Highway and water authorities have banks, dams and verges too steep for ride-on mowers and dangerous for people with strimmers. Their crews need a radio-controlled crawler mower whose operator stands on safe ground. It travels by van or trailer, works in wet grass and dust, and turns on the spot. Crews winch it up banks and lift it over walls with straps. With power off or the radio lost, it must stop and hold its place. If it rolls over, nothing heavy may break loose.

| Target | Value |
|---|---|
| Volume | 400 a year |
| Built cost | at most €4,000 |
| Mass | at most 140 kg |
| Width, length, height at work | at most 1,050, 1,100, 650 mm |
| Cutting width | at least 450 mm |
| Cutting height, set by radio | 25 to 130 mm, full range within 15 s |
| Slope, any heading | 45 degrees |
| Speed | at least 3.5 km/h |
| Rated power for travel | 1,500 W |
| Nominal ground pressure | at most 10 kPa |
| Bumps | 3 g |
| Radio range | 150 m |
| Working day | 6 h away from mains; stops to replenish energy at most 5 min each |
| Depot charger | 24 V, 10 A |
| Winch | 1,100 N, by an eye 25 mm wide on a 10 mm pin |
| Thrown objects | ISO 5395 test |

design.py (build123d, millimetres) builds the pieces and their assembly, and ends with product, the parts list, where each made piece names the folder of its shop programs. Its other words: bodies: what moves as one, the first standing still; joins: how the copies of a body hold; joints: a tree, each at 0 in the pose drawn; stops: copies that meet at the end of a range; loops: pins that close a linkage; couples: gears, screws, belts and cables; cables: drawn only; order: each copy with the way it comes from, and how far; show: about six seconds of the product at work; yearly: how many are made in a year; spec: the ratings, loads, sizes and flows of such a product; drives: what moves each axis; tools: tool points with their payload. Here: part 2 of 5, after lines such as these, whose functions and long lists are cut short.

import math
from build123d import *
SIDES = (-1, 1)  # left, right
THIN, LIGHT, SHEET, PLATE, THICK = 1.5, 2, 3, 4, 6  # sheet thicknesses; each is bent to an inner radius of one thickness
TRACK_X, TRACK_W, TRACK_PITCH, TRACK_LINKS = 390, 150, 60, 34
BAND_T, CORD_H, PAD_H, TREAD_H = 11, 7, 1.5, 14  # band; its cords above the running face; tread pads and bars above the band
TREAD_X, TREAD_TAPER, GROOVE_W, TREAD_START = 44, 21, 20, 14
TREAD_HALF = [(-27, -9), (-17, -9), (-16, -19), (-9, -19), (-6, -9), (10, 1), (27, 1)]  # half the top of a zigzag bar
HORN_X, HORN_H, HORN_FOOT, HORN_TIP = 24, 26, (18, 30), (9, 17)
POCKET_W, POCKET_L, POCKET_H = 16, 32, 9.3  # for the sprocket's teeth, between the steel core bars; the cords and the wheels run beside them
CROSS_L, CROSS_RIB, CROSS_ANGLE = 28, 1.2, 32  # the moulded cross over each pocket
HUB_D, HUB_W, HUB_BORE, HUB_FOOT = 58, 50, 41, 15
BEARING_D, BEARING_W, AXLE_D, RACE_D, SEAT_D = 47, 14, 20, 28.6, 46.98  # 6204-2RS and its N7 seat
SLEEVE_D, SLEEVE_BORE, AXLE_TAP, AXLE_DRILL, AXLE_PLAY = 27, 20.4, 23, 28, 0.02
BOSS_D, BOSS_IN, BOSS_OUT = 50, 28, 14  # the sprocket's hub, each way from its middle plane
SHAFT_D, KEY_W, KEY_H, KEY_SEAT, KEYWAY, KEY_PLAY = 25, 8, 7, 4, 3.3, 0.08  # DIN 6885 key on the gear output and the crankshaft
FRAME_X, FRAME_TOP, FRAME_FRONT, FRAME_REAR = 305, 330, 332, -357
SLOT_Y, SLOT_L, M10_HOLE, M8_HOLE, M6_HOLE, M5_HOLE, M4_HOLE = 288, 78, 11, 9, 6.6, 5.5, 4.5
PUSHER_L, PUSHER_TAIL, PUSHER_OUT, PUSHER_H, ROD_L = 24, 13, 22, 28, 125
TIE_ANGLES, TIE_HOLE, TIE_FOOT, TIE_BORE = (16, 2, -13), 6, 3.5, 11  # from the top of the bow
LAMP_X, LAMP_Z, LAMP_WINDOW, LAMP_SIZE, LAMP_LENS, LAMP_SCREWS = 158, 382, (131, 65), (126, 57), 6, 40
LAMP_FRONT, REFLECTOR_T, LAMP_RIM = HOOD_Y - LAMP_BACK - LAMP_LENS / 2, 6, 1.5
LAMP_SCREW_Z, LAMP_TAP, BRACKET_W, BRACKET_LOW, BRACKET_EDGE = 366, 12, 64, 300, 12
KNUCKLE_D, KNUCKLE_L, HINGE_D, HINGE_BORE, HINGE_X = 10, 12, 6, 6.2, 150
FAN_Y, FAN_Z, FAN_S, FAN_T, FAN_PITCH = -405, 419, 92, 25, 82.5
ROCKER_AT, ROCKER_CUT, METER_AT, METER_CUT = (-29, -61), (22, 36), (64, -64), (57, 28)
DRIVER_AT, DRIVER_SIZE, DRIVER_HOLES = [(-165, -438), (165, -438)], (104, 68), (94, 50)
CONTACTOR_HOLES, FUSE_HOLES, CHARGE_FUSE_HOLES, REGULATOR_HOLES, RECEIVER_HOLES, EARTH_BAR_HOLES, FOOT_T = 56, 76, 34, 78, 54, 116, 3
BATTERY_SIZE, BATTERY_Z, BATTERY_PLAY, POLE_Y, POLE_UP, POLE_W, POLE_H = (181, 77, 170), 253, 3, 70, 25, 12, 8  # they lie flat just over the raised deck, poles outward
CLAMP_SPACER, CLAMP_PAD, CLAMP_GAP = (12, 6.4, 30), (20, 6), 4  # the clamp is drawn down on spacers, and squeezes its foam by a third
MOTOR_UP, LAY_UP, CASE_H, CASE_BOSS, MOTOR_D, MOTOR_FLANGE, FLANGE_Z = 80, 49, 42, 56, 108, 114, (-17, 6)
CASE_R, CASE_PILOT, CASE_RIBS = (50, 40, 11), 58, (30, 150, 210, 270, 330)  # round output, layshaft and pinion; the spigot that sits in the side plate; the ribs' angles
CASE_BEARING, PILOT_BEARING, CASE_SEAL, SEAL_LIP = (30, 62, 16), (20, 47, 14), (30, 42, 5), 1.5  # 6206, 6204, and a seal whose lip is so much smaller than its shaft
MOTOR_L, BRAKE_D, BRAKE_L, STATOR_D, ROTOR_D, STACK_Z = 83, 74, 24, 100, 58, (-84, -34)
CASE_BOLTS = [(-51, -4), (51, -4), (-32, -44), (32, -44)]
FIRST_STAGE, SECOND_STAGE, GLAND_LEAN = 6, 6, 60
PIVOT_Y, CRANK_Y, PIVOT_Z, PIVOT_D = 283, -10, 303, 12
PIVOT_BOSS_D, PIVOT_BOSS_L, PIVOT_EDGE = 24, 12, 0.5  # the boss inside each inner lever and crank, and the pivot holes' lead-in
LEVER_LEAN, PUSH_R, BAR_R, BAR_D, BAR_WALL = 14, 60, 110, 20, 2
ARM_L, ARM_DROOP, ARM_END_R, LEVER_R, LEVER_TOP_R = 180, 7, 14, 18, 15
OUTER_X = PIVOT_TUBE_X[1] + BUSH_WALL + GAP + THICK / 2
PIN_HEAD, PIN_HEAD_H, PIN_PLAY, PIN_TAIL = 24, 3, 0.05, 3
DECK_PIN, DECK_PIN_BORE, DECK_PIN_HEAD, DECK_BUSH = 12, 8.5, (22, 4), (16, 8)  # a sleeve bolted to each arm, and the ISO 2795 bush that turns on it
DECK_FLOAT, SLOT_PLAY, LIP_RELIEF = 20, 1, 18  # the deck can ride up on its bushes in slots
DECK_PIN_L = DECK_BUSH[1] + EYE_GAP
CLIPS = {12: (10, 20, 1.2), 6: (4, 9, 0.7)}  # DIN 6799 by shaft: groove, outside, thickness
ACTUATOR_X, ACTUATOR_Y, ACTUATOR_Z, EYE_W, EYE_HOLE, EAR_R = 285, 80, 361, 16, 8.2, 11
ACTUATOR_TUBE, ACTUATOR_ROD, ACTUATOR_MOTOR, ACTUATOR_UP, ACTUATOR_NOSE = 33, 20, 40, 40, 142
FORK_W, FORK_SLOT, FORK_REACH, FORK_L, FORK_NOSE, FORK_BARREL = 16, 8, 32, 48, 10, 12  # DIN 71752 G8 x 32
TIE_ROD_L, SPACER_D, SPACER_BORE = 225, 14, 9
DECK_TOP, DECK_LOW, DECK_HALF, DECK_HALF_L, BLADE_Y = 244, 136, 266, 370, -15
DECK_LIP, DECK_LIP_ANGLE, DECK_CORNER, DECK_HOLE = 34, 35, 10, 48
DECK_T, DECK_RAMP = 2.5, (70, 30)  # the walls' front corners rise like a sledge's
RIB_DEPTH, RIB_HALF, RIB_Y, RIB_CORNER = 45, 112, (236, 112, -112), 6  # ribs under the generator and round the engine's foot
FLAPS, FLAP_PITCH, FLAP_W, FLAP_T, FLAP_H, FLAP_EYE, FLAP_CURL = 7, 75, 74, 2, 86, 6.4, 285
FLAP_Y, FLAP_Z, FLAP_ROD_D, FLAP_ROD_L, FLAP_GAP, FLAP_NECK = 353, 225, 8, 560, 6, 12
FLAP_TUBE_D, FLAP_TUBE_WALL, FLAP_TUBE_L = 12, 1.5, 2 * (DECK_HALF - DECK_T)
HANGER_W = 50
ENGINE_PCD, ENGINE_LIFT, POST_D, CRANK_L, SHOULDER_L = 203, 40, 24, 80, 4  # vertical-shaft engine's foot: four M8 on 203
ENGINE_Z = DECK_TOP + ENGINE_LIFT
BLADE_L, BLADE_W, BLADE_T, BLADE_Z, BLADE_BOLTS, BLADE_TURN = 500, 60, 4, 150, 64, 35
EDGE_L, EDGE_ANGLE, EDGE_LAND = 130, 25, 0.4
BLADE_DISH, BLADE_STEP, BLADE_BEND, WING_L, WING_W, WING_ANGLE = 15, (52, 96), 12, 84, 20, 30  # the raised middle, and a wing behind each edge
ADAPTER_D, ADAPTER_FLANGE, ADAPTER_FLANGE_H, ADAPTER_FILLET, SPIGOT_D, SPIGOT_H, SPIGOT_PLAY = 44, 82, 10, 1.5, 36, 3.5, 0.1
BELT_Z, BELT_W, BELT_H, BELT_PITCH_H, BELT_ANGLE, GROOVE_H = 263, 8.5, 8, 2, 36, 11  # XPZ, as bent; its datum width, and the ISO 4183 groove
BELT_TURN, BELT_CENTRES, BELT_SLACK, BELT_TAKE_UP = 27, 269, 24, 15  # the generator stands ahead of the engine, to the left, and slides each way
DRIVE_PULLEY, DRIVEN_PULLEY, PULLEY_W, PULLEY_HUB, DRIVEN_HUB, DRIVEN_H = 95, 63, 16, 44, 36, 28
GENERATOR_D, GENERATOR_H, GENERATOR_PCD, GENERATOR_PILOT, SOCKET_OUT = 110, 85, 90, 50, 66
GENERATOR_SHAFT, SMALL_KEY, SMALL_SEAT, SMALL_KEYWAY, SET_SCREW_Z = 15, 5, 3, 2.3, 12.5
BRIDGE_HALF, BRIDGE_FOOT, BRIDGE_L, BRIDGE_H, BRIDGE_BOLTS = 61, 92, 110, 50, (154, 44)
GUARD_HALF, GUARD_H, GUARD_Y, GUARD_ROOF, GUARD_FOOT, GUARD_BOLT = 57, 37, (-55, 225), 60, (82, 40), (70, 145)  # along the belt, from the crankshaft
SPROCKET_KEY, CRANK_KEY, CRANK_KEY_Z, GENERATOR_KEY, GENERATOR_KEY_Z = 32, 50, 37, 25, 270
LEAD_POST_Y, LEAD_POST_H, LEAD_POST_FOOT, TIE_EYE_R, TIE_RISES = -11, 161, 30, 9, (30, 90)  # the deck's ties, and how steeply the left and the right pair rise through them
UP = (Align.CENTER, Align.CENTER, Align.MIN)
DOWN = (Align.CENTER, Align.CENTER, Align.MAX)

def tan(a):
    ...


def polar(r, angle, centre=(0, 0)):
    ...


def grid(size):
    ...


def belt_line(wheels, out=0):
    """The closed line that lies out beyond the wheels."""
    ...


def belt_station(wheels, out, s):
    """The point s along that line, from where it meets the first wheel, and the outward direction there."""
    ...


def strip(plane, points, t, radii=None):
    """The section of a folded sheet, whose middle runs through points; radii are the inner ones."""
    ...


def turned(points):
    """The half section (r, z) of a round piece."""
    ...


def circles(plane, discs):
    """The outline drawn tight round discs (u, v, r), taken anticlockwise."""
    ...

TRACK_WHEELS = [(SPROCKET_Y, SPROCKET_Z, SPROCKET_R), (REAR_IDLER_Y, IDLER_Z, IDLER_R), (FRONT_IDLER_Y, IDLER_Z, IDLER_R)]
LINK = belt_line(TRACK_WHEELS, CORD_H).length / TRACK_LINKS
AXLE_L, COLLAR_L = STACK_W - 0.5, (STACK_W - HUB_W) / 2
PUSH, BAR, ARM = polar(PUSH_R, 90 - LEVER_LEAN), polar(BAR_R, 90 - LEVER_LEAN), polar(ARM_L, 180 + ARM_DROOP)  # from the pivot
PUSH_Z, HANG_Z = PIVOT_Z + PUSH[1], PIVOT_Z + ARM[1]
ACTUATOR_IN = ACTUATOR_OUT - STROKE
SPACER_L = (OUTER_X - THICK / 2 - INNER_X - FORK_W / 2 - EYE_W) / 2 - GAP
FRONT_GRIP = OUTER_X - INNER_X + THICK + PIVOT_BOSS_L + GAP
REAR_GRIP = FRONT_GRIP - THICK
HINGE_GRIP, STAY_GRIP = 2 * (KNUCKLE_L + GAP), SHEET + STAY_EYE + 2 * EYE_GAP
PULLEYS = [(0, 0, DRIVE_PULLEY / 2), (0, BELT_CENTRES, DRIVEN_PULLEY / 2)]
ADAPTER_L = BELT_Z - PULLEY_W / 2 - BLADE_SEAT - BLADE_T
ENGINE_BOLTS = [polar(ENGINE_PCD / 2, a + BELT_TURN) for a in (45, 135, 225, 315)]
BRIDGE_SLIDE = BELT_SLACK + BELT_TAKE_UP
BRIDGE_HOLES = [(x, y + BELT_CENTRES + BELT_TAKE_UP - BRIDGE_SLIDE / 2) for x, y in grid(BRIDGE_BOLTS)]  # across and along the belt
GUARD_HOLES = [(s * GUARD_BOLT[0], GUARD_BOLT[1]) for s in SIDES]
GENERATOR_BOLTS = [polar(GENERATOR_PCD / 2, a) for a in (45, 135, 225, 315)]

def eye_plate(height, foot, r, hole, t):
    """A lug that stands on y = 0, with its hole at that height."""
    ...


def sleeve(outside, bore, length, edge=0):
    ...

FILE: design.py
def make_axle():
    """Half a millimetre short of its stack, so that its bolts clamp collars, inner rings and spacer."""
    half = AXLE_L / 2
    with BuildPart() as axle:
        Cylinder((AXLE_D - AXLE_PLAY) / 2, 2 * half)
        chamfer(axle.edges().filter_by(GeomType.CIRCLE), 1)
        with Locations(Pos(0, 0, half), Pos(0, 0, -half) * Rot(180, 0, 0)):
            Hole(10 / 2, AXLE_TAP)
            Cylinder(8.5 / 2, AXLE_DRILL, align=DOWN, mode=Mode.SUBTRACT)
    return axle.part


def make_bearing_spacer():
    return sleeve(SLEEVE_D, SLEEVE_BORE, HUB_W - 2 * BEARING_W, 0.3)


def make_wheel_collar():
    return sleeve(SLEEVE_D, SLEEVE_BORE, COLLAR_L, 0.3)


def make_tension_plate():
    """An angle under the axle bolt; the rod is welded to its short leg, at +x."""
    with BuildPart() as angle:
        extrude(strip(Plane.XZ, [(-PUSHER_TAIL, PLATE / 2), (PUSHER_L - PLATE / 2, PLATE / 2), (PUSHER_L - PLATE / 2, PUSHER_OUT)], PLATE), amount=PUSHER_H / 2, both=True)
        Hole(M10_HOLE / 2)
    return angle.part


# ---------------------------------------------------------------- Deck lift


def lever(bar, arm):
    """A lever about its pivot, in the machine's side view: with the eye for the cross bar, or the deck's arm, or both."""
    top = (*BAR, LEVER_TOP_R) if bar else (*PUSH, ARM_END_R - 1)
    with BuildPart() as plate:
        with BuildSketch() as outline:
            add(circles(Plane.XY, [(0, 0, LEVER_R), top]))
            add(circles(Plane.XY, [(0, 0, LEVER_R + 2), (*ARM, ARM_END_R)] if arm else [(-LEVER_R, -8, 12), (0, 0, LEVER_R - 1), (*PUSH, 8), (-8, 36, 10)]))
            if arm:
                fillet(outline.vertices().sort_by_distance((-LEVER_R, LEVER_R, 0))[0], 15)
            for at, d in [((0, 0), PIVOT_D), (PUSH, EYE_HOLE)] + [(BAR, BAR_D + 0.3)] * bar + [(ARM, EYE_HOLE)] * arm:
                with Locations(at):
                    Circle(d / 2, mode=Mode.SUBTRACT)
        extrude(amount=THICK / 2, both=True)
        chamfer(plate.edges().filter_by(GeomType.CIRCLE).filter_by(lambda e: abs(e.radius - PIVOT_D / 2) < 0.01), PIVOT_EDGE)
    return plate.part


def make_outer_lever():
    return lever(bar=True, arm=False)


def make_inner_lever():
    return lever(bar=True, arm=True)


def make_rear_crank():
    return lever(bar=False, arm=True)


def make_pivot_boss():
    """Welded to an inner lever or a crank, and reamed with it: it holds the deck's arm square on its pin."""
    return sleeve(PIVOT_BOSS_D, PIVOT_D, PIVOT_BOSS_L, PIVOT_EDGE)


def make_cross_bar():
    return sleeve(BAR_D, BAR_D - 2 * BAR_WALL, 2 * (OUTER_X + THICK))


def make_actuator_spacer():
    return sleeve(SPACER_D, SPACER_BORE, SPACER_L)


def pin_profile(d, grip, head, head_h):
    """From the top of the head to the tip: the head bears at z = 0, the E-clip at z = -grip."""
    r, (groove, _, clip) = (d - PIN_PLAY) / 2, CLIPS[d]
    far = -grip - clip - 0.05
    return [(head / 2 - 0.5, head_h), (head / 2, head_h - 0.5), (head / 2, 0), (r, 0), (r, -grip), (groove / 2, -grip), (groove / 2, far), (r, far), (r, far - PIN_TAIL + 0.8), (r - 0.8, far - PIN_TAIL)]


PINS = {"front": (PIVOT_D, FRONT_GRIP, PIN_HEAD, PIN_HEAD_H), "rear": (PIVOT_D, REAR_GRIP, PIN_HEAD, PIN_HEAD_H), "hinge": (HINGE_D, HINGE_GRIP, KNUCKLE_D - 1, 2), "stay": (HINGE_D, STAY_GRIP, KNUCKLE_D, 2)}


def pin(kind):
    profile = pin_profile(*PINS[kind])
    with BuildPart() as part:
        revolve(turned([(0, profile[0][1]), *profile, (0, profile[-1][1])]), Axis.Z)
    return part.part


def make_lever_pin():
    return pin("front")


def make_crank_pin():
    return pin("rear")


def make_deck_pin():
    """A flanged sleeve, which a bolt clamps to the arm at z = 0; the bush in the deck's lug runs on it."""
    r, bore, (head, head_h) = (DECK_PIN - PIN_PLAY) / 2, DECK_PIN_BORE / 2, DECK_PIN_HEAD
    with BuildPart() as part:
        revolve(turned([(bore, 0), (r - 0.5, 0), (r, 0.5), (r, DECK_PIN_L), (head / 2, DECK_PIN_L), (head / 2, DECK_PIN_L + head_h - 0.5), (head / 2 - 0.5, DECK_PIN_L + head_h), (bore, DECK_PIN_L + head_h)]), Axis.Z)
    return part.part


def make_hinge_pin():
    return pin("hinge")


# ---------------------------------------------------------------- Deck


def make_deck():
    """About the blade's axis, its top at z = 0: two side walls, and a sloping lip at each end."""
    mid, side, low, half, end = -DECK_T / 2, DECK_HALF - DECK_T / 2, DECK_LOW - DECK_TOP, DECK_HALF - 2.5 * DECK_T, DECK_HALF_L - DECK_T
    tip = polar(DECK_LIP, -DECK_LIP_ANGLE, (DECK_HALF_L, mid))
    with BuildPart() as deck:
        extrude(strip(Plane.YZ, [(-tip[0], tip[1]), (-DECK_HALF_L, mid), (DECK_HALF_L, mid), tip], DECK_T), amount=half, both=True)
        chamfer(deck.edges().filter_by(lambda e: abs(e.length - DECK_T) < 0.01 and abs(e.center().Y) > DECK_HALF_L + DECK_CORNER), DECK_CORNER)
        extrude(strip(Plane.XZ, [(-side, low), (-side, mid), (side, mid), (side, low)], DECK_T), amount=end, both=True)
        with BuildSketch():
            Circle(DECK_HOLE / 2)
            with Locations(*ENGINE_BOLTS, *[Rot(0, 0, BELT_TURN) * Pos(*at) for at in BRIDGE_HOLES + GUARD_HOLES]):
                Circle(M8_HOLE / 2)
        extrude(amount=-DECK_T, mode=Mode.SUBTRACT)
        with BuildSketch(Plane.YZ):
            Polygon((end - DECK_RAMP[0], low), (end, low), (end, low + DECK_RAMP[1]), align=None)
            Polygon((-end, low), (DECK_CORNER - end, low), (-end, low + DECK_CORNER), align=None)
            with Locations(*[(s * FLAP_Y, FLAP_Z - DECK_TOP) for s in SIDES]):
                Circle(FLAP_ROD_D / 2 + 0.25)
        extrude(amount=DECK_HALF, both=True, mode=Mode.SUBTRACT)
    return deck.part


def deck_rib(length):
    """Hangs from y = 0; its upper corners clear bends and beads."""
    with BuildPart() as rib:
        with BuildSketch() as outline:
            Rectangle(length, RIB_DEPTH, align=(Align.CENTER, Align.MAX))
            chamfer(outline.vertices().group_by(Axis.Y)[-1], RIB_CORNER)
        extrude(amount=SHEET / 2, both=True)
    return rib.part


def make_cross_rib():
    return deck_rib(2 * (DECK_HALF - DECK_T))


def make_engine_rib():
    return deck_rib(2 * RIB_HALF - SHEET)


def make_deck_lug():
    """The deck hangs by the top of the slot, and rides up in it where it meets the ground."""
    height = HANG_Z - DECK_TOP
    with BuildPart() as lug:
        add(eye_plate(height, HANGER_W, ARM_END_R + 1, DECK_BUSH[0], THICK))
        with BuildSketch():
            with Locations((0, height - (DECK_FLOAT + SLOT_PLAY) / 2)):
                SlotCenterToCenter(DECK_FLOAT, DECK_BUSH[0] + SLOT_PLAY, rotation=90)
        extrude(amount=THICK, both=True, mode=Mode.SUBTRACT)
    return lug.part


def make_lead_post():
    """Stands on the deck, and carries the moving end of a service loop."""
    return eye_plate(LEAD_POST_H, LEAD_POST_FOOT, TIE_EYE_R, TIE_HOLE, THICK)


def make_flap():
    """Hangs by a curled eye on the x axis; its blade lies at +y."""
    r = FLAP_EYE + FLAP_T / 2
    with BuildPart() as flap:
        with BuildSketch(Plane.YZ):
            with BuildLine():
                Line((r, -FLAP_H), (r, 0))
                CenterArc((0, 0), r, 0, FLAP_CURL)
            trace(line_width=FLAP_T)
        extrude(amount=FLAP_W / 2, both=True)
        with Locations(*[(s * FLAP_PITCH / 2, r, -FLAP_NECK) for s in SIDES]):
            Box(FLAP_GAP, FLAP_T, FLAP_H, align=DOWN, mode=Mode.SUBTRACT)
    return flap.part


def make_flap_tube():
    """The flaps swing on it, and the rod's nuts draw the deck's walls against its ends."""
    return sleeve(FLAP_TUBE_D, FLAP_TUBE_D - 2 * FLAP_TUBE_WALL, FLAP_TUBE_L)


def make_engine_post():
    return sleeve(POST_D, M8_HOLE, ENGINE_LIFT, 0.5)


def hat(half, foot, height, t):
    """The section of a sheet that arches over the belt, on two feet; half is taken to the middle of its walls."""
    right = [(half, height - t / 2), (half, t / 2), (foot, t / 2)]
    return strip(Plane.XZ, [(-x, z) for x, z in reversed(right)] + right, t)


def make_generator_bridge():
    """Stands over the pulley, closed at its far end; its feet slide in slots to tension the belt."""
    top, end = BRIDGE_H - SHEET / 2, BRIDGE_L / 2 + 2.5 * SHEET
    with BuildPart() as bridge:
        extrude(hat(BRIDGE_HALF, BRIDGE_FOOT, BRIDGE_H, SHEET), amount=BRIDGE_L / 2, both=True)
        extrude(strip(Plane.YZ, [(0, top), (end, top), (end, SHEET)], SHEET), amount=BRIDGE_HALF - 2.5 * SHEET, both=True)
        with BuildSketch():
            Circle(GENERATOR_PILOT / 2 + 0.15)
            with Locations(*GENERATOR_BOLTS):
                Circle(M6_HOLE / 2)
            with GridLocations(BRIDGE_BOLTS[0], 0, 2, 1):
                SlotCenterToCenter(BRIDGE_BOLTS[1] + BRIDGE_SLIDE, M8_HOLE, rotation=90)
        extrude(amount=BRIDGE_H, mode=Mode.SUBTRACT)
    return bridge.part


def make_belt_guard():
    """A tunnel from under the engine's foot into the bridge; its walls run on past the engine's pulley."""
    (foot, foot_l), (rear, front), bend = GUARD_FOOT, GUARD_Y, 3 * THIN
    with BuildPart() as guard:
        with Locations((0, rear)):
            add(extrude(hat(GUARD_HALF - THIN / 2, foot, GUARD_H, THIN), amount=front - rear, dir=(0, 1, 0), mode=Mode.PRIVATE))
        with BuildSketch(Plane.YZ):
            for y, z in (((rear, GUARD_ROOF), (GUARD_H - bend, GUARD_H)), ((rear, GUARD_BOLT[1] - foot_l / 2), (0, bend)), ((GUARD_BOLT[1] + foot_l / 2, front), (0, bend))):
                with Locations((sum(y) / 2, sum(z) / 2)):
                    Rectangle(y[1] - y[0], z[1] - z[0])
        extrude(amount=foot, both=True, mode=Mode.SUBTRACT)
        with Locations(*GUARD_HOLES):
            Hole(M8_HOLE / 2)
    return guard.part


def pulley_groove(pitch_d):
    """The ISO 4183 SPZ groove about z = 0, from its lower lip to its upper: 34 degrees up to a datum diameter of 80, and 38 above."""
    rim, lean = pitch_d / 2 + BELT_PITCH_H, tan((34 if pitch_d <= 80 else 38) / 2)
    lip, floor = BELT_W / 2 + BELT_PITCH_H * lean, BELT_W / 2 - (GROOVE_H - BELT_PITCH_H) * lean
    return [(rim, -lip), (rim - GROOVE_H, -floor), (rim - GROOVE_H, floor), (rim, lip)]


def pulley(pitch_d, hub, top, bore, key, keyway):
    rim, low = pitch_d / 2 + BELT_PITCH_H, -PULLEY_W / 2
    with BuildPart() as sheave:
        revolve(turned([(bore / 2, low), (rim, low), *pulley_groove(pitch_d), (rim, -low), (hub / 2, -low), (hub / 2, top), (bore / 2 + 0.5, top), (bore / 2, top - 0.5)]), Axis.Z)
        with Locations((0, 0, low)):
            Box(bore / 2 + keyway, key + KEY_PLAY, top - low, align=(Align.MIN, Align.CENTER, Align.MIN), mode=Mode.SUBTRACT)
    return sheave.part


def make_engine_pulley():
    """Its set screw holds it up on the crankshaft while the blade's adapter is off."""
    with BuildPart() as sheave:
        add(pulley(DRIVE_PULLEY, PULLEY_HUB, ENGINE_Z - SHOULDER_L - BELT_Z, SHAFT_D, KEY_W, KEYWAY))
        with Locations(Pos(0, 0, SET_SCREW_Z) * Rot(-90, 0, 0)):
            Cylinder(5 / 2, PULLEY_HUB, align=UP, mode=Mode.SUBTRACT)
    return sheave.part


def make_generator_pulley():
    with BuildPart() as sheave:
        add(pulley(DRIVEN_PULLEY, DRIVEN_HUB, DRIVEN_H - PULLEY_W / 2, GENERATOR_SHAFT, SMALL_KEY, SMALL_KEYWAY))
        with Locations(Pos(0, 0, SET_SCREW_Z) * Rot(0, 90, 0)):
            Cylinder(5 / 2, DRIVEN_HUB, align=UP, mode=Mode.SUBTRACT)
    return sheave.part


def make_blade_adapter():
    """Keyed to the crankshaft; the blade bears on z = 0, centred by the spigot."""
    r, spigot = SHAFT_D / 2, (SPIGOT_D - SPIGOT_PLAY) / 2
    with BuildPart() as adapter:
        revolve(turned([(r, -SPIGOT_H), (spigot - 0.5, -SPIGOT_H), (spigot, 0.5 - SPIGOT_H), (spigot, 0), (ADAPTER_FLANGE / 2, 0), (ADAPTER_FLANGE / 2, ADAPTER_FLANGE_H), (ADAPTER_D / 2, ADAPTER_FLANGE_H),
                        (ADAPTER_D / 2, ADAPTER_L), (r + 0.5, ADAPTER_L), (r, ADAPTER_L - 0.5)]), Axis.Z)
        fillet(adapter.edges().filter_by(GeomType.CIRCLE).filter_by_position(Axis.Z, ADAPTER_FLANGE_H, ADAPTER_FLANGE_H).sort_by(SortBy.RADIUS)[0], ADAPTER_FILLET)
        Box(r + KEYWAY, KEY_W + KEY_PLAY, 2 * ADAPTER_L, align=(Align.MIN, Align.CENTER, Align.CENTER), mode=Mode.SUBTRACT)
        with GridLocations(0, BLADE_BOLTS, 1, 2):
            Cylinder(8 / 2, ADAPTER_FLANGE_H, align=UP, mode=Mode.SUBTRACT)
    return adapter.part

def make_blade():
    """Lies along y and turns clockwise seen from above. Its middle and bolts stand above the cut, and its wings lift the grass."""
    mid, knee = BLADE_T / 2, BLADE_W / 2 + 2 * BLADE_T
    half = [(BLADE_STEP[0], BLADE_DISH + mid), (BLADE_STEP[1], mid), (BLADE_L / 2 + 1, mid)]
    wing_end = math.floor(math.sqrt((BLADE_L / 2) ** 2 - (knee + WING_W) ** 2))
    with BuildPart() as blade:
        extrude(strip(Plane.YZ, [(-y, z) for y, z in reversed(half)] + half, BLADE_T, [BLADE_BEND] * 4), amount=BLADE_W / 2, both=True)
        Cylinder(BLADE_L / 2, BLADE_DISH + BLADE_T, align=UP, mode=Mode.INTERSECT)
        Hole(SPIGOT_D / 2)
        with GridLocations(0, BLADE_BOLTS, 1, 2):
            Hole(M8_HOLE / 2)
        for s in SIDES:
            wing = [(-s * x, z) for x, z in ((0, mid), (knee, mid), polar(WING_W, WING_ANGLE, (knee, mid)))]
            extrude(strip(Plane.XZ.offset(-s * wing_end), wing, BLADE_T, [BLADE_BEND]), amount=WING_L, dir=(0, -s, 0))
            with BuildSketch(Plane.XZ.offset(-s * BLADE_L / 2)):
                Polygon((s * BLADE_W / 2, EDGE_LAND), (s * BLADE_W / 2, BLADE_T), (s * (BLADE_W / 2 - (BLADE_T - EDGE_LAND) / tan(EDGE_ANGLE)), BLADE_T), align=None)
            extrude(amount=EDGE_L, dir=(0, -s, 0), mode=Mode.SUBTRACT)
    return blade.part


# ---------------------------------------------------------------- Bought: tracks and drives


def make_track():
    """Rubber track 150 x 60 x 34 as it lies on its wheels: its x and y are the machine's y and z."""
    with BuildPart() as link:  # one pitch: x across, y along, z outward from the cords
        for s in SIDES:
            with BuildSketch(Plane((s * TREAD_X, 0, BAND_T - CORD_H - PAD_H))):
                Polygon(*TREAD_HALF, *[(-u, -v) for u, v in TREAD_HALF], align=None)
                offset(amount=(TREAD_H + PAD_H) * tan(TREAD_TAPER), kind=Kind.INTERSECTION)
            extrude(amount=TREAD_H + PAD_H, taper=TREAD_TAPER)
            with Locations(Pos(s * HORN_X, 0, (3 - HORN_H) / 2 - CORD_H) * Rot(-90, 0, 0)):
                (w, l), (tip_w, tip_l) = HORN_FOOT, HORN_TIP
                Wedge(w, HORN_H + 3, l, (w - tip_w) / 2, (l - tip_l) / 2, (w + tip_w) / 2, (l + tip_l) / 2)

    with BuildPart() as cross:
        for s in SIDES:
            Box(CROSS_RIB, CROSS_L, BAND_T - CORD_H + PAD_H / 2, rotation=(0, 0, s * CROSS_ANGLE), align=UP)

    def stations(shift):
        places = [belt_station(TRACK_WHEELS, CORD_H, TREAD_START + (k + shift) * LINK) for k in range(TRACK_LINKS)]
        return [Location(Plane(at, (0, 0, 1), polar(1, way))) for at, way in places]

    with BuildPart() as track:
        extrude(Face(belt_line(TRACK_WHEELS, BAND_T + PAD_H), [belt_line(TRACK_WHEELS)]), amount=TRACK_W / 2, both=True)
        extrude(Face(belt_line(TRACK_WHEELS, BAND_T + 2 * PAD_H), [belt_line(TRACK_WHEELS, BAND_T)]), amount=GROOVE_W / 2, both=True, mode=Mode.SUBTRACT)
        with Locations(*stations(0.5)):
            add(cross.part)
            with Locations((0, 0, POCKET_H - CORD_H)):
                Box(POCKET_W, POCKET_L, 2 * POCKET_H, align=DOWN, mode=Mode.SUBTRACT)
        with Locations(*stations(0)):
            add(link.part)
        extrude(Face(belt_line(TRACK_WHEELS, BAND_T + TREAD_H)), amount=TRACK_W / 2, both=True, mode=Mode.INTERSECT)
    return track.part


def stack(*steps):
    """A round body about z from steps (diameter, from, to)."""
    with BuildPart() as body:
        for d, low, high in steps:
            with Locations((0, 0, low)):
                Cylinder(d / 2, high - low, align=UP)
    return body.part


LAY_R, WHEEL_R = (MOTOR_UP - LAY_UP) * FIRST_STAGE / (FIRST_STAGE + 1), LAY_UP * SECOND_STAGE / (SECOND_STAGE + 1)  # pitch radii
LAY_Z, WHEEL_Z, CASE_SHOULDER = (1, 11), (12, 34), TRACK_X - BOSS_IN - FRAME_X  # the faces of both stages, and the shoulder behind the sprocket
PILOT_Z = -PILOT_BEARING[2] - 1
MOTOR_END = FLANGE_Z[0] - MOTOR_L


def make_gear_case():
    """Two spur stages behind the sprocket; its spigot sits in the side plate, and the flange for the motor reaches in through the notch."""
    discs = lambda less: [(0, up, r - less) for up, r in zip((0, LAY_UP, MOTOR_UP, LAY_UP), (*CASE_R, CASE_R[1]))]
    boss = CASE_BEARING[1] / 2 + 5
    with BuildPart() as case:
        extrude(circles(Plane.XY, discs(0)), amount=CASE_H)
        fillet(case.edges().group_by(Axis.Z)[-1], 4)
        extrude(Plane.XY.offset(CASE_H / 2) * Face(belt_line(discs(-1)), [belt_line(discs(0.6))]), amount=0.8, dir=(0, 0, 1), mode=Mode.SUBTRACT)  # the seam of its halves
        with Locations(*CASE_BOLTS):
            Cylinder(9, CASE_H - 8, align=UP)
        with Locations(*[(s * (CASE_R[1] + 1), LAY_UP - 8) for s in SIDES], *[(s * 24, MOTOR_UP - 2) for s in SIDES]):
            add(stack((13, 0, CASE_H - 8), (8.5, CASE_H - 8, CASE_H - 3)))  # the screws that close it
        with Locations(*[Rot(0, 0, angle) * Pos(0, 0, CASE_H - 1) for angle in CASE_RIBS]):
            Box(CASE_R[0] - 5, 4, 5, align=(Align.MIN, Align.CENTER, Align.MIN))
        add(stack((2 * boss, CASE_H, CASE_BOSS), (CASE_PILOT, FLANGE_Z[0], 0)))
        with Locations((0, LAY_UP, CASE_H)):
            Cylinder(16, 3, align=UP)
        with Locations((0, MOTOR_UP)):
            add(stack((MOTOR_FLANGE, FLANGE_Z[0], FLANGE_Z[0] + 7), (MOTOR_FLANGE - 2, FLANGE_Z[0] + 7, FLANGE_Z[0] + 8), (MOTOR_FLANGE, FLANGE_Z[0] + 8, FLANGE_Z[1])))
        with Locations(*CASE_BOLTS):
            Cylinder(8 / 2, 20, align=UP, mode=Mode.SUBTRACT)
        add(stack((PILOT_BEARING[1], PILOT_Z, -1), (30, -1, WHEEL_Z[0]), (2 * WHEEL_R + 4, WHEEL_Z[0] - 0.5, WHEEL_Z[1] + 1), (CASE_BEARING[1], WHEEL_Z[1] + 1, CASE_BOSS - CASE_SEAL[2]), (CASE_SEAL[1], CASE_H, CASE_BOSS)), mode=Mode.SUBTRACT)
        with Locations((0, LAY_UP)):
            add(stack((10.1, -8, CASE_H - 1), (2 * LAY_R + 2, LAY_Z[0] - 0.2, LAY_Z[1] + 1), (17, LAY_Z[1], WHEEL_Z[1] + 0.2)), mode=Mode.SUBTRACT)
        with Locations((0, MOTOR_UP)):
            add(stack((12.1, FLANGE_Z[0], LAY_Z[1] + 1)), mode=Mode.SUBTRACT)
    return case.part


def make_output_shaft():
    with BuildPart() as shaft:
        add(stack((PILOT_BEARING[0], PILOT_Z + 0.2, -1), (SHAFT_D, -1, CASE_SHOULDER + BOSS_IN + BOSS_OUT - 1), (2 * WHEEL_R - 0.3, *WHEEL_Z), (37, WHEEL_Z[1], WHEEL_Z[1] + 1), (CASE_BEARING[0], WHEEL_Z[1], CASE_SHOULDER)))
        with Locations((0, 0, CASE_SHOULDER + BOSS_IN + BOSS_OUT - 1)):
            Hole(10 / 2, 24)
        with BuildSketch(Plane.YZ.offset(SHAFT_D / 2 - KEY_SEAT)):
            with Locations((0, CASE_SHOULDER + (BOSS_IN + BOSS_OUT) / 2)):
                SlotOverall(SPROCKET_KEY, KEY_W, rotation=90)
        extrude(amount=KEY_H, mode=Mode.SUBTRACT)
    return shaft.part


def make_output_bearing():
    return sleeve(CASE_BEARING[1], CASE_BEARING[0], CASE_BEARING[2])


def make_output_seal():
    return sleeve(CASE_SEAL[1], CASE_SEAL[0] - SEAL_LIP, CASE_SEAL[2])


def make_pilot_bearing():
    return sleeve(PILOT_BEARING[1], PILOT_BEARING[0], PILOT_BEARING[2])


def make_layshaft():
    return stack((10, -7.8, CASE_H - 1.2), (2 * LAY_R - 0.3, *LAY_Z), (2 * (LAY_UP - WHEEL_R) - 0.3, LAY_Z[1], WHEEL_Z[1]))


def make_motor_rotor():
    return stack((12, MOTOR_END - BRAKE_L + 6, LAY_Z[0] - 1), (ROTOR_D, *STACK_Z), (18, MOTOR_END + 4.2, FLANGE_Z[0] - 0.2), (2 * (MOTOR_UP - LAY_UP - LAY_R) - 0.3, LAY_Z[0] - 1, LAY_Z[1]), (56, MOTOR_END - 9, MOTOR_END - 4))


def make_motor_stator():
    with BuildPart() as stator:
        add(stack((STATOR_D, *STACK_Z), (STATOR_D - 12, STACK_Z[0] - 9, STACK_Z[1] + 9)))
        Cylinder(ROTOR_D / 2 + 0.5, MOTOR_L + 20, align=DOWN, mode=Mode.SUBTRACT)
    return stator.part


def make_motor_housing():
    with BuildPart() as housing:
        add(stack((MOTOR_D, MOTOR_END, FLANGE_Z[0])))
        fillet(housing.edges().group_by(Axis.Z)[0], 3)
        with Locations(Pos(0, 0, MOTOR_END + 12) * Rot(-90, 0, 0)):
            Cylinder(9, MOTOR_D / 2 + 8, align=UP)  # cable gland
        add(stack((STATOR_D, MOTOR_END + 4, FLANGE_Z[0]), (12.1, MOTOR_END, MOTOR_END + 4)), mode=Mode.SUBTRACT)
    return housing.part


def make_motor_brake():
    with BuildPart() as brake:
        add(stack((BRAKE_D, MOTOR_END - BRAKE_L, MOTOR_END)))
        fillet(brake.edges().group_by(Axis.Z)[0], 4)
        add(stack((60, MOTOR_END - 9.2, MOTOR_END), (14, MOTOR_END - BRAKE_L + 4, MOTOR_END)), mode=Mode.SUBTRACT)
    return brake.part


def make_actuator_body():
    """About its rear pin; the rod points to +y, with the motor above the tube."""
    along = lambda y: Plane.XZ.offset(-y)
    with BuildPart() as body:
        with BuildSketch(along(13)):
            with Locations((0, ACTUATOR_UP / 2 + 1)):
                RectangleRounded(ACTUATOR_MOTOR, ACTUATOR_UP + ACTUATOR_MOTOR, 12)
        extrude(amount=-28)
        fillet(body.edges().group_by(Axis.Y)[0], 2)
        with BuildSketch(along(27)):
            with Locations((0, ACTUATOR_UP / 2 + 1)):
                Rectangle(2 * ACTUATOR_MOTOR, 2 * (ACTUATOR_UP + ACTUATOR_MOTOR))
                RectangleRounded(ACTUATOR_MOTOR - 1.2, ACTUATOR_UP + ACTUATOR_MOTOR - 1.2, 11.4, mode=Mode.SUBTRACT)
        extrude(amount=0.8, mode=Mode.SUBTRACT)  # the seam of its gear cover
        with BuildSketch(along(13)):
            with Locations((0, ACTUATOR_UP / 2 + 12)), GridLocations(26, 34, 2, 2):
                Circle(2.5)
        extrude(amount=1.5)  # the cover's screws
        with BuildSketch(along(41)):
            RectangleRounded(ACTUATOR_TUBE, ACTUATOR_TUBE, 8)
            with GridLocations(ACTUATOR_TUBE, 10, 2, 2):
                Circle(1.2, mode=Mode.SUBTRACT)
        extrude(amount=41 - ACTUATOR_NOSE)
        with BuildSketch(along(41), along(ACTUATOR_NOSE - 20)):
            RectangleRounded(ACTUATOR_TUBE + 3, ACTUATOR_TUBE + 3, 8)
        extrude(amount=-20)
        with Locations(Pos(0, 41, ACTUATOR_UP) * Rot(-90, 0, 0)):
            Cylinder(ACTUATOR_MOTOR / 2 - 0.5, 80, align=UP)
        fillet(body.edges().filter_by(GeomType.CIRCLE).filter_by(lambda e: abs(e.radius - ACTUATOR_MOTOR / 2 + 0.5) < 0.01).group_by(Axis.Y)[-1], 5)
        with Locations(Pos(0, 13, ACTUATOR_UP + 6) * Rot(90, 0, 0)):
            add([hexagon(14, 5), stack((13, 5, 14))])  # cable gland
        with BuildSketch(Plane.YZ):
            SlotCenterPoint((EAR_R / 2, 0), (0, 0), 2 * EAR_R - 2)
            Circle(EYE_HOLE / 2, mode=Mode.SUBTRACT)
        extrude(amount=EYE_W / 2, both=True)
        with Locations(Pos(0, 41, 0) * Rot(-90, 0, 0)):
            Cylinder(ACTUATOR_ROD / 2 + 0.1, ACTUATOR_NOSE, align=UP, mode=Mode.SUBTRACT)
    return body.part


def make_actuator_rod():
    """About its eye."""
    with BuildPart() as rod:
        with Locations(Pos(0, -14, 0) * Rot(90, 0, 0)):
            Cylinder(ACTUATOR_ROD / 2, ACTUATOR_IN - 14 - 43, align=UP)
        with BuildSketch(Plane.YZ):
            SlotCenterPoint((-6, 0), (0, 0), ACTUATOR_ROD - 1)
        extrude(amount=EYE_W / 2, both=True)
        with Locations(Rot(0, 90, 0)):
            Hole(EYE_HOLE / 2)
    return rod.part


def make_fork():
    """DIN 71752 fork joint about its pin, which lies along x; the thread runs along +y."""
    with BuildPart() as fork:
        with Locations((0, -FORK_NOSE)):
            Box(FORK_W, FORK_NOSE + FORK_L - FORK_BARREL, FORK_W, align=(Align.CENTER, Align.MIN, Align.CENTER))
        chamfer(fork.edges().filter_by(Axis.X).group_by(Axis.Y)[0], 4)
        with Locations(Pos(0, FORK_REACH, 0) * Rot(-90, 0, 0)):
            Cylinder(7, FORK_L - FORK_REACH, align=UP)
            Cylinder(8 / 2, FORK_L - FORK_REACH, align=UP, mode=Mode.SUBTRACT)
        Box(FORK_SLOT, 2 * FORK_REACH, FORK_W, mode=Mode.SUBTRACT)
        with Locations(Rot(0, 90, 0)):
            Hole(EYE_HOLE / 2)
    return fork.part


# ---------------------------------------------------------------- Bought: engine, about the crankshaft on its foot; the cylinder points to +y


def block(x, y, z, r):
    """A box between the pairs of limits, its edges rounded."""
    with BuildPart() as body:
        with Locations((sum(x) / 2, sum(y) / 2, sum(z) / 2)):
            Box(x[1] - x[0], y[1] - y[0], z[1] - z[0])
        if r:
            fillet(body.edges(), r)
    return body.part


def egg(z, rear, front, half, nose, droop=0):
    """A section of the shroud: round over the flywheel, narrowing and drooping to its nose."""
    right = [(0.72 * half, 0.7 * rear), (half, 0), (0.88 * half, 0.42 * front), (nose, 0.86 * front)]
    return Face(Wire([Edge.make_spline([Vector(x, y, z - y * tan(droop)) for x, y in [(0, rear), *right, (0, front), *[(-x, y) for x, y in reversed(right)]]], periodic=True)]))


CASE_TOP, SHROUD_WAIST, SHROUD_TOP = 138, 200, 252
SKIRT = [(CASE_TOP + 2, -117, 208, 134, 78), (165, -119, 220, 137, 80, 3), (190, -120, 228, 140, 82, 5), (SHROUD_WAIST, -120, 222, 138, 81, 5)]  # z, rear, front, half width, half width of the nose, droop
CROWN = [(SHROUD_WAIST, -118, 184, 128, 74, 5), (225, -117, 124, 119, 66, 5), (242, -111, 98, 104, 57, 3), (SHROUD_TOP, -92, 78, 78, 44)]
TANK_CAP, STARTER_AT, CARBURETTOR_AT, GRIP_X = (-92, -124), (128, -48), (-112, 108), 140
OIL_FILLER, GENERATOR_SOCKET = Pos(90, 22, 40) * Rot(0, 40, 0), Pos(0, 0, 50) * Rot(0, 0, 135) * Rot(0, 90, 0)


def make_crankcase():
    with BuildPart() as case:
        revolve(turned([(0, 0), (88, 0), (100, 14), (100, 56), (106, 56), (106, 68), (98, 68), (94, CASE_TOP - 14), (104, CASE_TOP - 10), (104, CASE_TOP + 2), (0, CASE_TOP + 2)]), Axis.Z)
        with Locations(*ENGINE_BOLTS):
            Cylinder(13, 30, align=UP)
            Cylinder(8 / 2, 22, align=UP, mode=Mode.SUBTRACT)
        with Locations((0, 0, 68)), PolarLocations(94, 8, 22.5):
            Box(16, 5, CASE_TOP - 78, align=UP)  # ribs
        add(block((-38, 38), (80, 205), (32, 112), 10))
        with BuildSketch(*[Plane.XZ.offset(-y) for y in range(108, 190, 9)]):
            with Locations((0, 72)):
                RectangleRounded(112, 104, 14)  # cooling fins
        extrude(amount=-3)
        for s in SIDES:
            add(block(sorted((s * 30, s * 70)), (120, 156), (58, 92), 0))  # inlet and exhaust ports
        with Locations(STARTER_AT):
            add(block((-40, 0), (-20, 20), (CASE_TOP - 10, CASE_TOP + 2), 0))
            add(stack((60, CASE_TOP - 10, CASE_TOP + 2)))
        with Locations(OIL_FILLER):
            Cylinder(12, 84, align=UP)
        with Locations(Pos(40, 184, 84) * Rot(0, 0, -50) * Rot(-65, 0, 0)):
            add(stack((15, -14, 26), (19, 26, 44)))  # the spark plug in its cap
        add(stack((30.1, 0, CASE_TOP + 2), (130, 40, 100)), mode=Mode.SUBTRACT)
    return case.part


def make_oil_cap():
    with BuildPart() as cap:
        with Locations(OIL_FILLER):
            add(stack((34, 84, 96)))
            add(block((-3, 3), (-15, 15), (94, 106), 2))
    return cap.part


def make_crankshaft():
    with BuildPart() as crank:
        add(stack((SHAFT_D, -CRANK_L, 0), (30, -SHOULDER_L, CASE_TOP + 10), (110, 40.2, 56), (110, 84, 99.8), (170, CASE_TOP + 8, 190)))
        with Locations((0, 0, -CRANK_L)):
            Cylinder(10 / 2, 32, align=UP, mode=Mode.SUBTRACT)
        with BuildSketch(Plane.YZ.offset(SHAFT_D / 2 - KEY_SEAT)):
            with Locations((0, -CRANK_KEY_Z)):
                SlotOverall(CRANK_KEY, KEY_W, rotation=90)
        extrude(amount=KEY_H, mode=Mode.SUBTRACT)
    return crank.part


def make_shroud():
    inlets = [(x + row % 2 * 6.5, y) for row, y in enumerate(range(-44, 120, 11)) for x in range(32, 125, 13)]
    with BuildPart() as shroud:
        loft([egg(*row) for row in SKIRT])
        loft([egg(*row) for row in CROWN])
        with BuildSketch(Plane.XY.offset(SHROUD_TOP)):
            Ellipse(46, 38)
        extrude(amount=1.5)  # the badge's pad
        with BuildSketch(Plane.XY.offset(SHROUD_WAIST + 10)):
            with Locations(*[(s * x, y) for s in SIDES for x, y in inlets if 84 < math.hypot(x, 0.85 * y) < 116 + max(y, 0) / 10]):
                RegularPolygon(5.2, 6, rotation=30)  # the honeycomb of air inlets on each flank
        extrude(amount=SHROUD_TOP, mode=Mode.SUBTRACT)
        with Locations(Pos(0, 74, SHROUD_TOP - 4) * Rot(-38, 0, 0)):
            Box(22, 70, 20, align=(Align.CENTER, Align.MIN, Align.MIN), mode=Mode.SUBTRACT)  # the channel down its spine
        add(block((-28, 28), (-130, -84), (SHROUD_TOP - 24, SHROUD_TOP + 10), 5), mode=Mode.SUBTRACT)  # the recess at its rear
        with Locations((0, 216, 156)), GridLocations(17, 0, 5, 1):
            Box(11, 28, 18, mode=Mode.SUBTRACT)  # vents in its nose
        add(block((110, GRIP_X), (-58, -40), (176, 194), 0))  # the starter rope's guide
        add(stack((180, CASE_TOP, 195)), mode=Mode.SUBTRACT)
    return shroud.part


def make_fuel_tank():
    """Holds 1.2 litres, and wraps round the shroud's rear."""
    with BuildPart() as tank:
        add(block((-146, 102), (-162, -50), (CASE_TOP - 14, SHROUD_WAIST + 14), 22))
        with Locations(Pos(0, -162, CASE_TOP - 14) * Rot(45, 0, 0)):
            Box(400, 90, 36, rotation=(90, 0, 0), mode=Mode.SUBTRACT)  # it swings down past the batteries
        extrude(egg(100, -121, 232, 141, 83), amount=120, dir=(0, 0, 1), mode=Mode.SUBTRACT)
        add(block((-30, 0), (-125, -100), (CASE_TOP - 10, CASE_TOP), 0))  # its bracket
        Cylinder(104, CASE_TOP, align=UP, mode=Mode.SUBTRACT)
        with Locations(TANK_CAP):
            add(stack((42, SHROUD_WAIST - 30, 228), (56, 218, 224), (54, 228, 264)))
            with Locations((0, 0, 234)), PolarLocations(28, 12):
                Cylinder(3, 30, align=UP, mode=Mode.SUBTRACT)
    return tank.part


def make_air_filter():
    with BuildPart() as box:
        with BuildSketch(Plane.XZ.offset(-62)):
            Polygon((-168, 30), (-168, 162), (-200, 162), (-206, 152), (-206, 146), (-215, 138), (-215, 30), align=None)
        extrude(amount=124, dir=(0, 1, 0))
        fillet(box.edges().group_by(Axis.Y)[0] + box.edges().group_by(Axis.Y)[-1], 3)
        add(block((-190, -164), (58, 190), (26, 164), 4))
    return box.part


def make_carburettor():
    with BuildPart() as body:
        with Locations(Pos(-70, 138, 75) * Rot(0, -90, 0)):
            add(stack((36, 0, 94), (44, 0, 8), (44, 86, 94)))
        with Locations((CARBURETTOR_AT[0], 138)):
            add(stack((46, 22, 60), (18, 60, 112)))
        add(block((-140, -100), (76, 122), (48, 96), 3))  # throttle bracket
        add(block((-110, -107), (-10, 80), (44, 104), 0))  # the governor's plate
        with Locations(*[Pos(-110, y, z) * Rot(0, -90, 0) for y, z in ((2, 56), (2, 92), (56, 92))]):
            add(hexagon(10, 4))
        with Locations(CARBURETTOR_AT):
            add(stack((10, 90, 110)))
    return body.part


def make_silencer():
    with BuildPart() as silencer:
        add(block((70, 178), (80, 196), (26, 132), 14))
        with Locations(*[(178, y, 80) for y in range(95, 180, 16)]):
            Box(6, 7, 60, mode=Mode.SUBTRACT)  # slots of the heat guard
        with Locations(Pos(140, 184, 58) * Rot(-130, 0, 0)):
            add(sleeve(24, 20, 36))  # the outlet points down at the deck, clear of lamp and cables
    return silencer.part


def make_valve_cover():
    with BuildPart() as cover:
        with BuildSketch(Plane.XZ.offset(-205)):
            with Locations((0, 72)):
                RectangleRounded(92, 92, 16)
        extrude(amount=-3)
        add([block((-32, 32), (205, 224), (36, 108), 9), block((-20, 20), (214, 228), (46, 98), 4)])
        with Locations(*[Pos(x, 208, 72 + z) * Rot(-90, 0, 0) for x, z in grid((76, 66))]):
            Cylinder(5, 5, align=UP)
    return cover.part


def make_starter():
    with BuildPart() as starter:
        with Locations(STARTER_AT):
            add(stack((56, 34, CASE_TOP - 10)))
        fillet(starter.edges().group_by(Axis.Z)[0], 6)
        with Locations(Pos(*STARTER_AT, 90) * Rot(0, 90, 0)):
            Cylinder(7, 36, align=UP)  # socket of the engine's loom
    return starter.part


def make_recoil_grip():
    with BuildPart() as grip:
        with BuildSketch(Plane.YZ.offset(GRIP_X)):
            Polygon((-36, 172), (-62, 172), (-62, 197), (-84, 190), (-92, 220), (-60, 244), (-20, 246), (-36, 214), align=None)
        extrude(amount=16, dir=(1, 0, 0))
        fillet(grip.edges().filter_by(Axis.X), 4)
    return grip.part


def make_generator_stator():
    with BuildPart() as stator:
        add(stack((GENERATOR_D, 0, GENERATOR_H), (GENERATOR_PILOT, -SHEET, 0)))
        fillet(stator.edges().group_by(Axis.Z)[-1], 8)
        with Locations((0, 0, 24)), PolarLocations(GENERATOR_D / 2, 24):
            Box(8, 5, GENERATOR_H - 40, align=UP, mode=Mode.SUBTRACT)  # cooling ribs
        with Locations(GENERATOR_SOCKET):
            add(stack((24, GENERATOR_D / 2 - 8, SOCKET_OUT)))  # the keyed socket for its lead
        with Locations(*GENERATOR_BOLTS):
            Cylinder(6 / 2, 16, align=UP, mode=Mode.SUBTRACT)
        add(stack((GENERATOR_SHAFT + 0.1, -SHEET, GENERATOR_H - 6), (65, 18, GENERATOR_H - 18)), mode=Mode.SUBTRACT)
    return stator.part


def make_generator_rotor():
    end = BELT_Z - PULLEY_W / 2 - DECK_TOP - BRIDGE_H
    with BuildPart() as rotor:
        add(stack((GENERATOR_SHAFT, end, GENERATOR_H - 8), (64, 18.2, GENERATOR_H - 18.2)))
        with BuildSketch(Plane.YZ.offset(GENERATOR_SHAFT / 2 - SMALL_SEAT)):
            with Locations((0, GENERATOR_KEY_Z - DECK_TOP - BRIDGE_H)):
                SlotOverall(GENERATOR_KEY, SMALL_KEY, rotation=90)
        extrude(amount=SMALL_KEY, mode=Mode.SUBTRACT)
    return rotor.part


def make_belt():
    top, low = [BELT_W / 2 + up * tan(BELT_ANGLE / 2) for up in (BELT_PITCH_H, BELT_PITCH_H - BELT_H)]
    start = belt_station(PULLEYS, 0, 0)
    with BuildPart() as belt:
        with BuildSketch(Plane(start[0], polar(1, start[1]), polar(1, start[1] - 90))):
            Polygon((BELT_PITCH_H, -top), (BELT_PITCH_H, top), (BELT_PITCH_H - BELT_H, low), (BELT_PITCH_H - BELT_H, -low), align=None)
        sweep(path=belt_line(PULLEYS))
    return belt.part


# ---------------------------------------------------------------- Bought: electrics and fittings


def make_battery():
    with BuildPart() as battery:
        add(block(*[(-a / 2, a / 2) for a in BATTERY_SIZE[:2]], (0, BATTERY_SIZE[2]), 3))
        with Locations(*[(s * POLE_Y, POLE_UP, BATTERY_SIZE[2]) for s in SIDES]):
            Box(POLE_W, POLE_W, POLE_H, align=UP)
    return battery.part


def make_clamp_pad():
    with BuildPart() as pad:
        Box(2 * BATTERY_SIZE[2], *CLAMP_PAD, align=DOWN)
    return pad.part


def make_terminal_boot():
    """Stretched over a battery's pole; the lead leaves toward -y."""
    with BuildPart() as boot:
        Box(POLE_W + 4, POLE_W + 4, POLE_H + 10, align=UP)
        fillet(boot.edges().group_by(Axis.Z)[-1], 1.5)
        Box(POLE_W - 0.2, POLE_W - 0.2, POLE_H + 8, align=UP, mode=Mode.SUBTRACT)
        with Locations((0, 0, POLE_H)):
            Box(8, POLE_W, 8, align=(Align.CENTER, Align.MAX, Align.MIN), mode=Mode.SUBTRACT)
    return boot.part


def footed(size, height, holes):
    """A unit on a foot with screw holes."""
    with BuildPart() as unit:
        Box(2 * max(x for x, _ in holes) + 10, size[1], FOOT_T, align=UP)
        Box(*size, height, align=UP)
        fillet(unit.edges().group_by(Axis.Z)[-1], 2)
        with Locations(*holes):
            Cylinder(M4_HOLE / 2, FOOT_T, align=UP, mode=Mode.SUBTRACT)
    return unit.part


DRIVER_TERMINALS, CONTACTOR_H, FUSE_H, REGULATOR_H, RECEIVER_H, EARTH_BAR_H, STRIP_H = (-30, -10, 10, 30), 50, 22, 34, 16, 14, 20
STUD_PITCH, STUD_H, EARTH_STUDS = 26, 23, 4  # M8 studs, 18 long above their collars: each takes three lugs, a washer and a nut


def make_motor_driver():
    with BuildPart() as driver:
        add(footed((DRIVER_HOLES[0] - 12, DRIVER_SIZE[1]), 38, grid(DRIVER_HOLES)))
        with Locations((0, 0, 38)), GridLocations(0, 8, 1, 8):
            Box(DRIVER_SIZE[0], 4, 12, align=DOWN, mode=Mode.SUBTRACT)  # fins
        with Locations((0, DRIVER_SIZE[1] / 2 + 7)):
            Box(78, 14, STRIP_H, align=UP)  # terminal strip
    return driver.part


def studded(size, height, pitch, studs=2):
    with BuildPart() as unit:
        add(footed(size, height, [(s * pitch / 2, 0) for s in SIDES]))
        with Locations((0, 0, height)), GridLocations(STUD_PITCH, 0, studs, 1):
            add(stack((15, 0, 5), (8, 5, STUD_H)))
    return unit.part


def make_earth_bar():
    return studded((EARTH_BAR_HOLES - 12, 22), EARTH_BAR_H, EARTH_BAR_HOLES, EARTH_STUDS)


def make_contactor():
    return studded((CONTACTOR_HOLES - 12, 40), CONTACTOR_H, CONTACTOR_HOLES)


def make_fuse():
    return studded((FUSE_HOLES - 12, 24), FUSE_H, FUSE_HOLES)


def make_charge_fuse():
    return footed((CHARGE_FUSE_HOLES - 12, 16), FUSE_H, [(s * CHARGE_FUSE_HOLES / 2, 0) for s in SIDES])


def make_regulator():
    return studded((REGULATOR_HOLES - 12, 46), REGULATOR_H, REGULATOR_HOLES)


def make_receiver():
    return footed((RECEIVER_HOLES - 12, 30), RECEIVER_H, [(s * RECEIVER_HOLES / 2, 0) for s in SIDES])


def make_fan_frame():
    """The air leaves past its struts, at +z."""
    with BuildPart() as frame:
        with BuildSketch():
            RectangleRounded(FAN_S, FAN_S, 4)
            Circle(FAN_S / 2 - 2, mode=Mode.SUBTRACT)
            with GridLocations(FAN_PITCH, FAN_PITCH, 2, 2):
                Circle(4.3 / 2, mode=Mode.SUBTRACT)
        extrude(amount=FAN_T)
        with Locations((0, 0, FAN_T)):
            Cylinder(18.5, 3, align=DOWN)
            Box(FAN_S - 2, 4, 3, align=DOWN)
            Box(4, FAN_S - 2, 3, align=DOWN)
    return frame.part


def make_fan_rotor():
    with BuildPart() as rotor:
        add(stack((37, 1, FAN_T - 3.2)))
        with Locations((0, 0, (FAN_T - 2) / 2)), PolarLocations(29.5, 7):
            Box(24, 24, 1.2, rotation=(40, 0, 0))
    return rotor.part


def lamp_outline(inset, z=0):
    with BuildSketch(Plane.XY.offset(z), mode=Mode.PRIVATE) as outline:
        RectangleRounded(LAMP_SIZE[0] - 2 * inset, LAMP_SIZE[1] - 2 * inset, 7 - inset)
    return outline.sketch


def make_lamp_body():
    """Its back lies on z = 0; its rim is turned in over the lens."""
    with BuildPart() as body:
        extrude(lamp_outline(0), amount=LAMP_FRONT + 2 * LAMP_RIM)
        extrude(lamp_outline(LAMP_RIM, LAMP_FRONT - REFLECTOR_T), amount=REFLECTOR_T + LAMP_RIM, mode=Mode.SUBTRACT)
        extrude(lamp_outline(2 * LAMP_RIM, LAMP_FRONT), amount=LAMP_LENS, mode=Mode.SUBTRACT)
        with Locations((0, LAMP_SCREW_Z - LAMP_Z)), GridLocations(LAMP_SCREWS, 0, 2, 1):
            Cylinder(5 / 2, LAMP_TAP, align=UP, mode=Mode.SUBTRACT)
        with Locations(*grid((LAMP_SIZE[0] - 16, LAMP_SIZE[1] - 16))):
            Cylinder(3, 1.5, align=DOWN)  # the screws that close it
    return body.part


def make_lamp_reflector():
    with BuildPart() as reflector:
        extrude(lamp_outline(LAMP_RIM), amount=REFLECTOR_T)
        with Locations((0, 0, REFLECTOR_T)), GridLocations(18, 13, 6, 3):
            Cone(2, 5.5, REFLECTOR_T - 1, align=DOWN, mode=Mode.SUBTRACT)  # a cup round each LED
    return reflector.part


def make_lamp_lens():
    with BuildPart() as lens:
        extrude(lamp_outline(LAMP_RIM), amount=LAMP_RIM)
        extrude(lamp_outline(2 * LAMP_RIM), amount=LAMP_LENS)
        chamfer(lens.edges().group_by(Axis.Z)[-1], 2)
        with BuildSketch(Plane.XY.offset(LAMP_LENS)):
            with GridLocations(18, 0, 6, 1):
                SlotOverall(36, 14, rotation=90)
        extrude(amount=-1.5, mode=Mode.SUBTRACT)
    return lens.part


def make_stop_body():
    """22 mm panel units: the collar seats on z = 0."""
    with BuildPart() as body:
        add(stack((66, 0, 1), (30, 0, 12), (22, -14, 0)))
        add(stack((18.2, 2, 12)), mode=Mode.SUBTRACT)
    return body.part


def make_stop_head():
    with BuildPart() as head:
        add(stack((40, 19, 30)))
        fillet(head.edges().group_by(Axis.Z)[-1], 4)
        add(stack((18, 7, 19), (32, 17, 19)))
    return head.part


def make_contact_block():
    """With the threaded ring that holds its button in the panel."""
    with BuildPart() as contacts:
        add(stack((29, -16, -THIN)))
        add(block((-15, 15), (-15, 15), (-20, -15), 0))
        add(block((-10, 10), (-19, 19), (-44, -19), 1))
        add(stack((22, -15, 0)), mode=Mode.SUBTRACT)
    return contacts.part


def make_selector():
    with BuildPart() as selector:
        add(stack((30, 0, 12), (22, -14, 0)))
        fillet(selector.edges().group_by(Axis.Z)[-1], 2)
    return selector.part


def make_selector_grip():
    with BuildPart() as grip:
        add(stack((24, 12, 16)))
        add(block((-14, 14), (-4, 4), (14, 30), 1.5))
    return grip.part


def make_isolator():
    with BuildPart() as isolator:
        add(stack((36, 0, 8), (44, 8, 22), (22, -12, 0)))
        fillet(isolator.edges().group_by(Axis.Z)[-1], 3)
        add(stack((16, 8, 16), (10, 16, 22)), mode=Mode.SUBTRACT)
    return isolator.part


def make_isolator_grip():
    with BuildPart() as grip:
        add(stack((16, 8, 16), (10, 16, 22), (38, 22, 28)))
        add(block((-19, 19), (-7, 7), (24, 33), 3))
    return grip.part


def make_isolator_contacts():
    with BuildPart() as contacts:
        add(stack((42, -34, -THIN)))
        add(stack((22, -13, 0)), mode=Mode.SUBTRACT)
        with GridLocations(STUD_PITCH, 0, 2, 1):
            add(stack((8, -44, -34)))
    return contacts.part


def make_aerial():
    with BuildPart() as aerial:
        Cone(23, 21, 24, align=UP)
        fillet(aerial.edges().group_by(Axis.Z)[-1], 3)
        add(stack((12, -12, 0)))
    return aerial.part


def make_toggle_switch():
    with BuildPart() as switch:
        add(stack((6, -THIN, 8), (3, 8, 20)))
        add(block((-6.5, 6.5), (-4, 4), (-14, -THIN), 0))
    return switch.part


def snap_in(cut, rim, depth):
    """A panel unit with a bezel, and two catches that spring out under the lid."""
    with BuildPart() as unit:
        add(block(*[(-a / 2 - rim, a / 2 + rim) for a in cut], (0, 2.5), 0))
        fillet(unit.edges().filter_by(Axis.Z), 2)
        Box(cut[0] - 0.3, cut[1] - 0.3, depth, align=DOWN)
        with BuildSketch(Plane.YZ):
            Polygon((-cut[1] / 2 - 0.5, -THIN), (-cut[1] / 2 + 0.5, -8), (cut[1] / 2 - 0.5, -8), (cut[1] / 2 + 0.5, -THIN), align=None)
        extrude(amount=4, both=True)
    return unit.part


def make_rocker_switch():
    return snap_in(ROCKER_CUT, 3, 22)

def make_rocker():
    with BuildPart() as rocker:
        with BuildSketch(Plane.YZ):
            Polygon((-13, 2.5), (13, 2.5), (13, 9), (0, 5), (-13, 4), align=None)
        extrude(amount=8, both=True)
    return rocker.part


def make_charge_meter():
    return snap_in(METER_CUT, 3, 18)
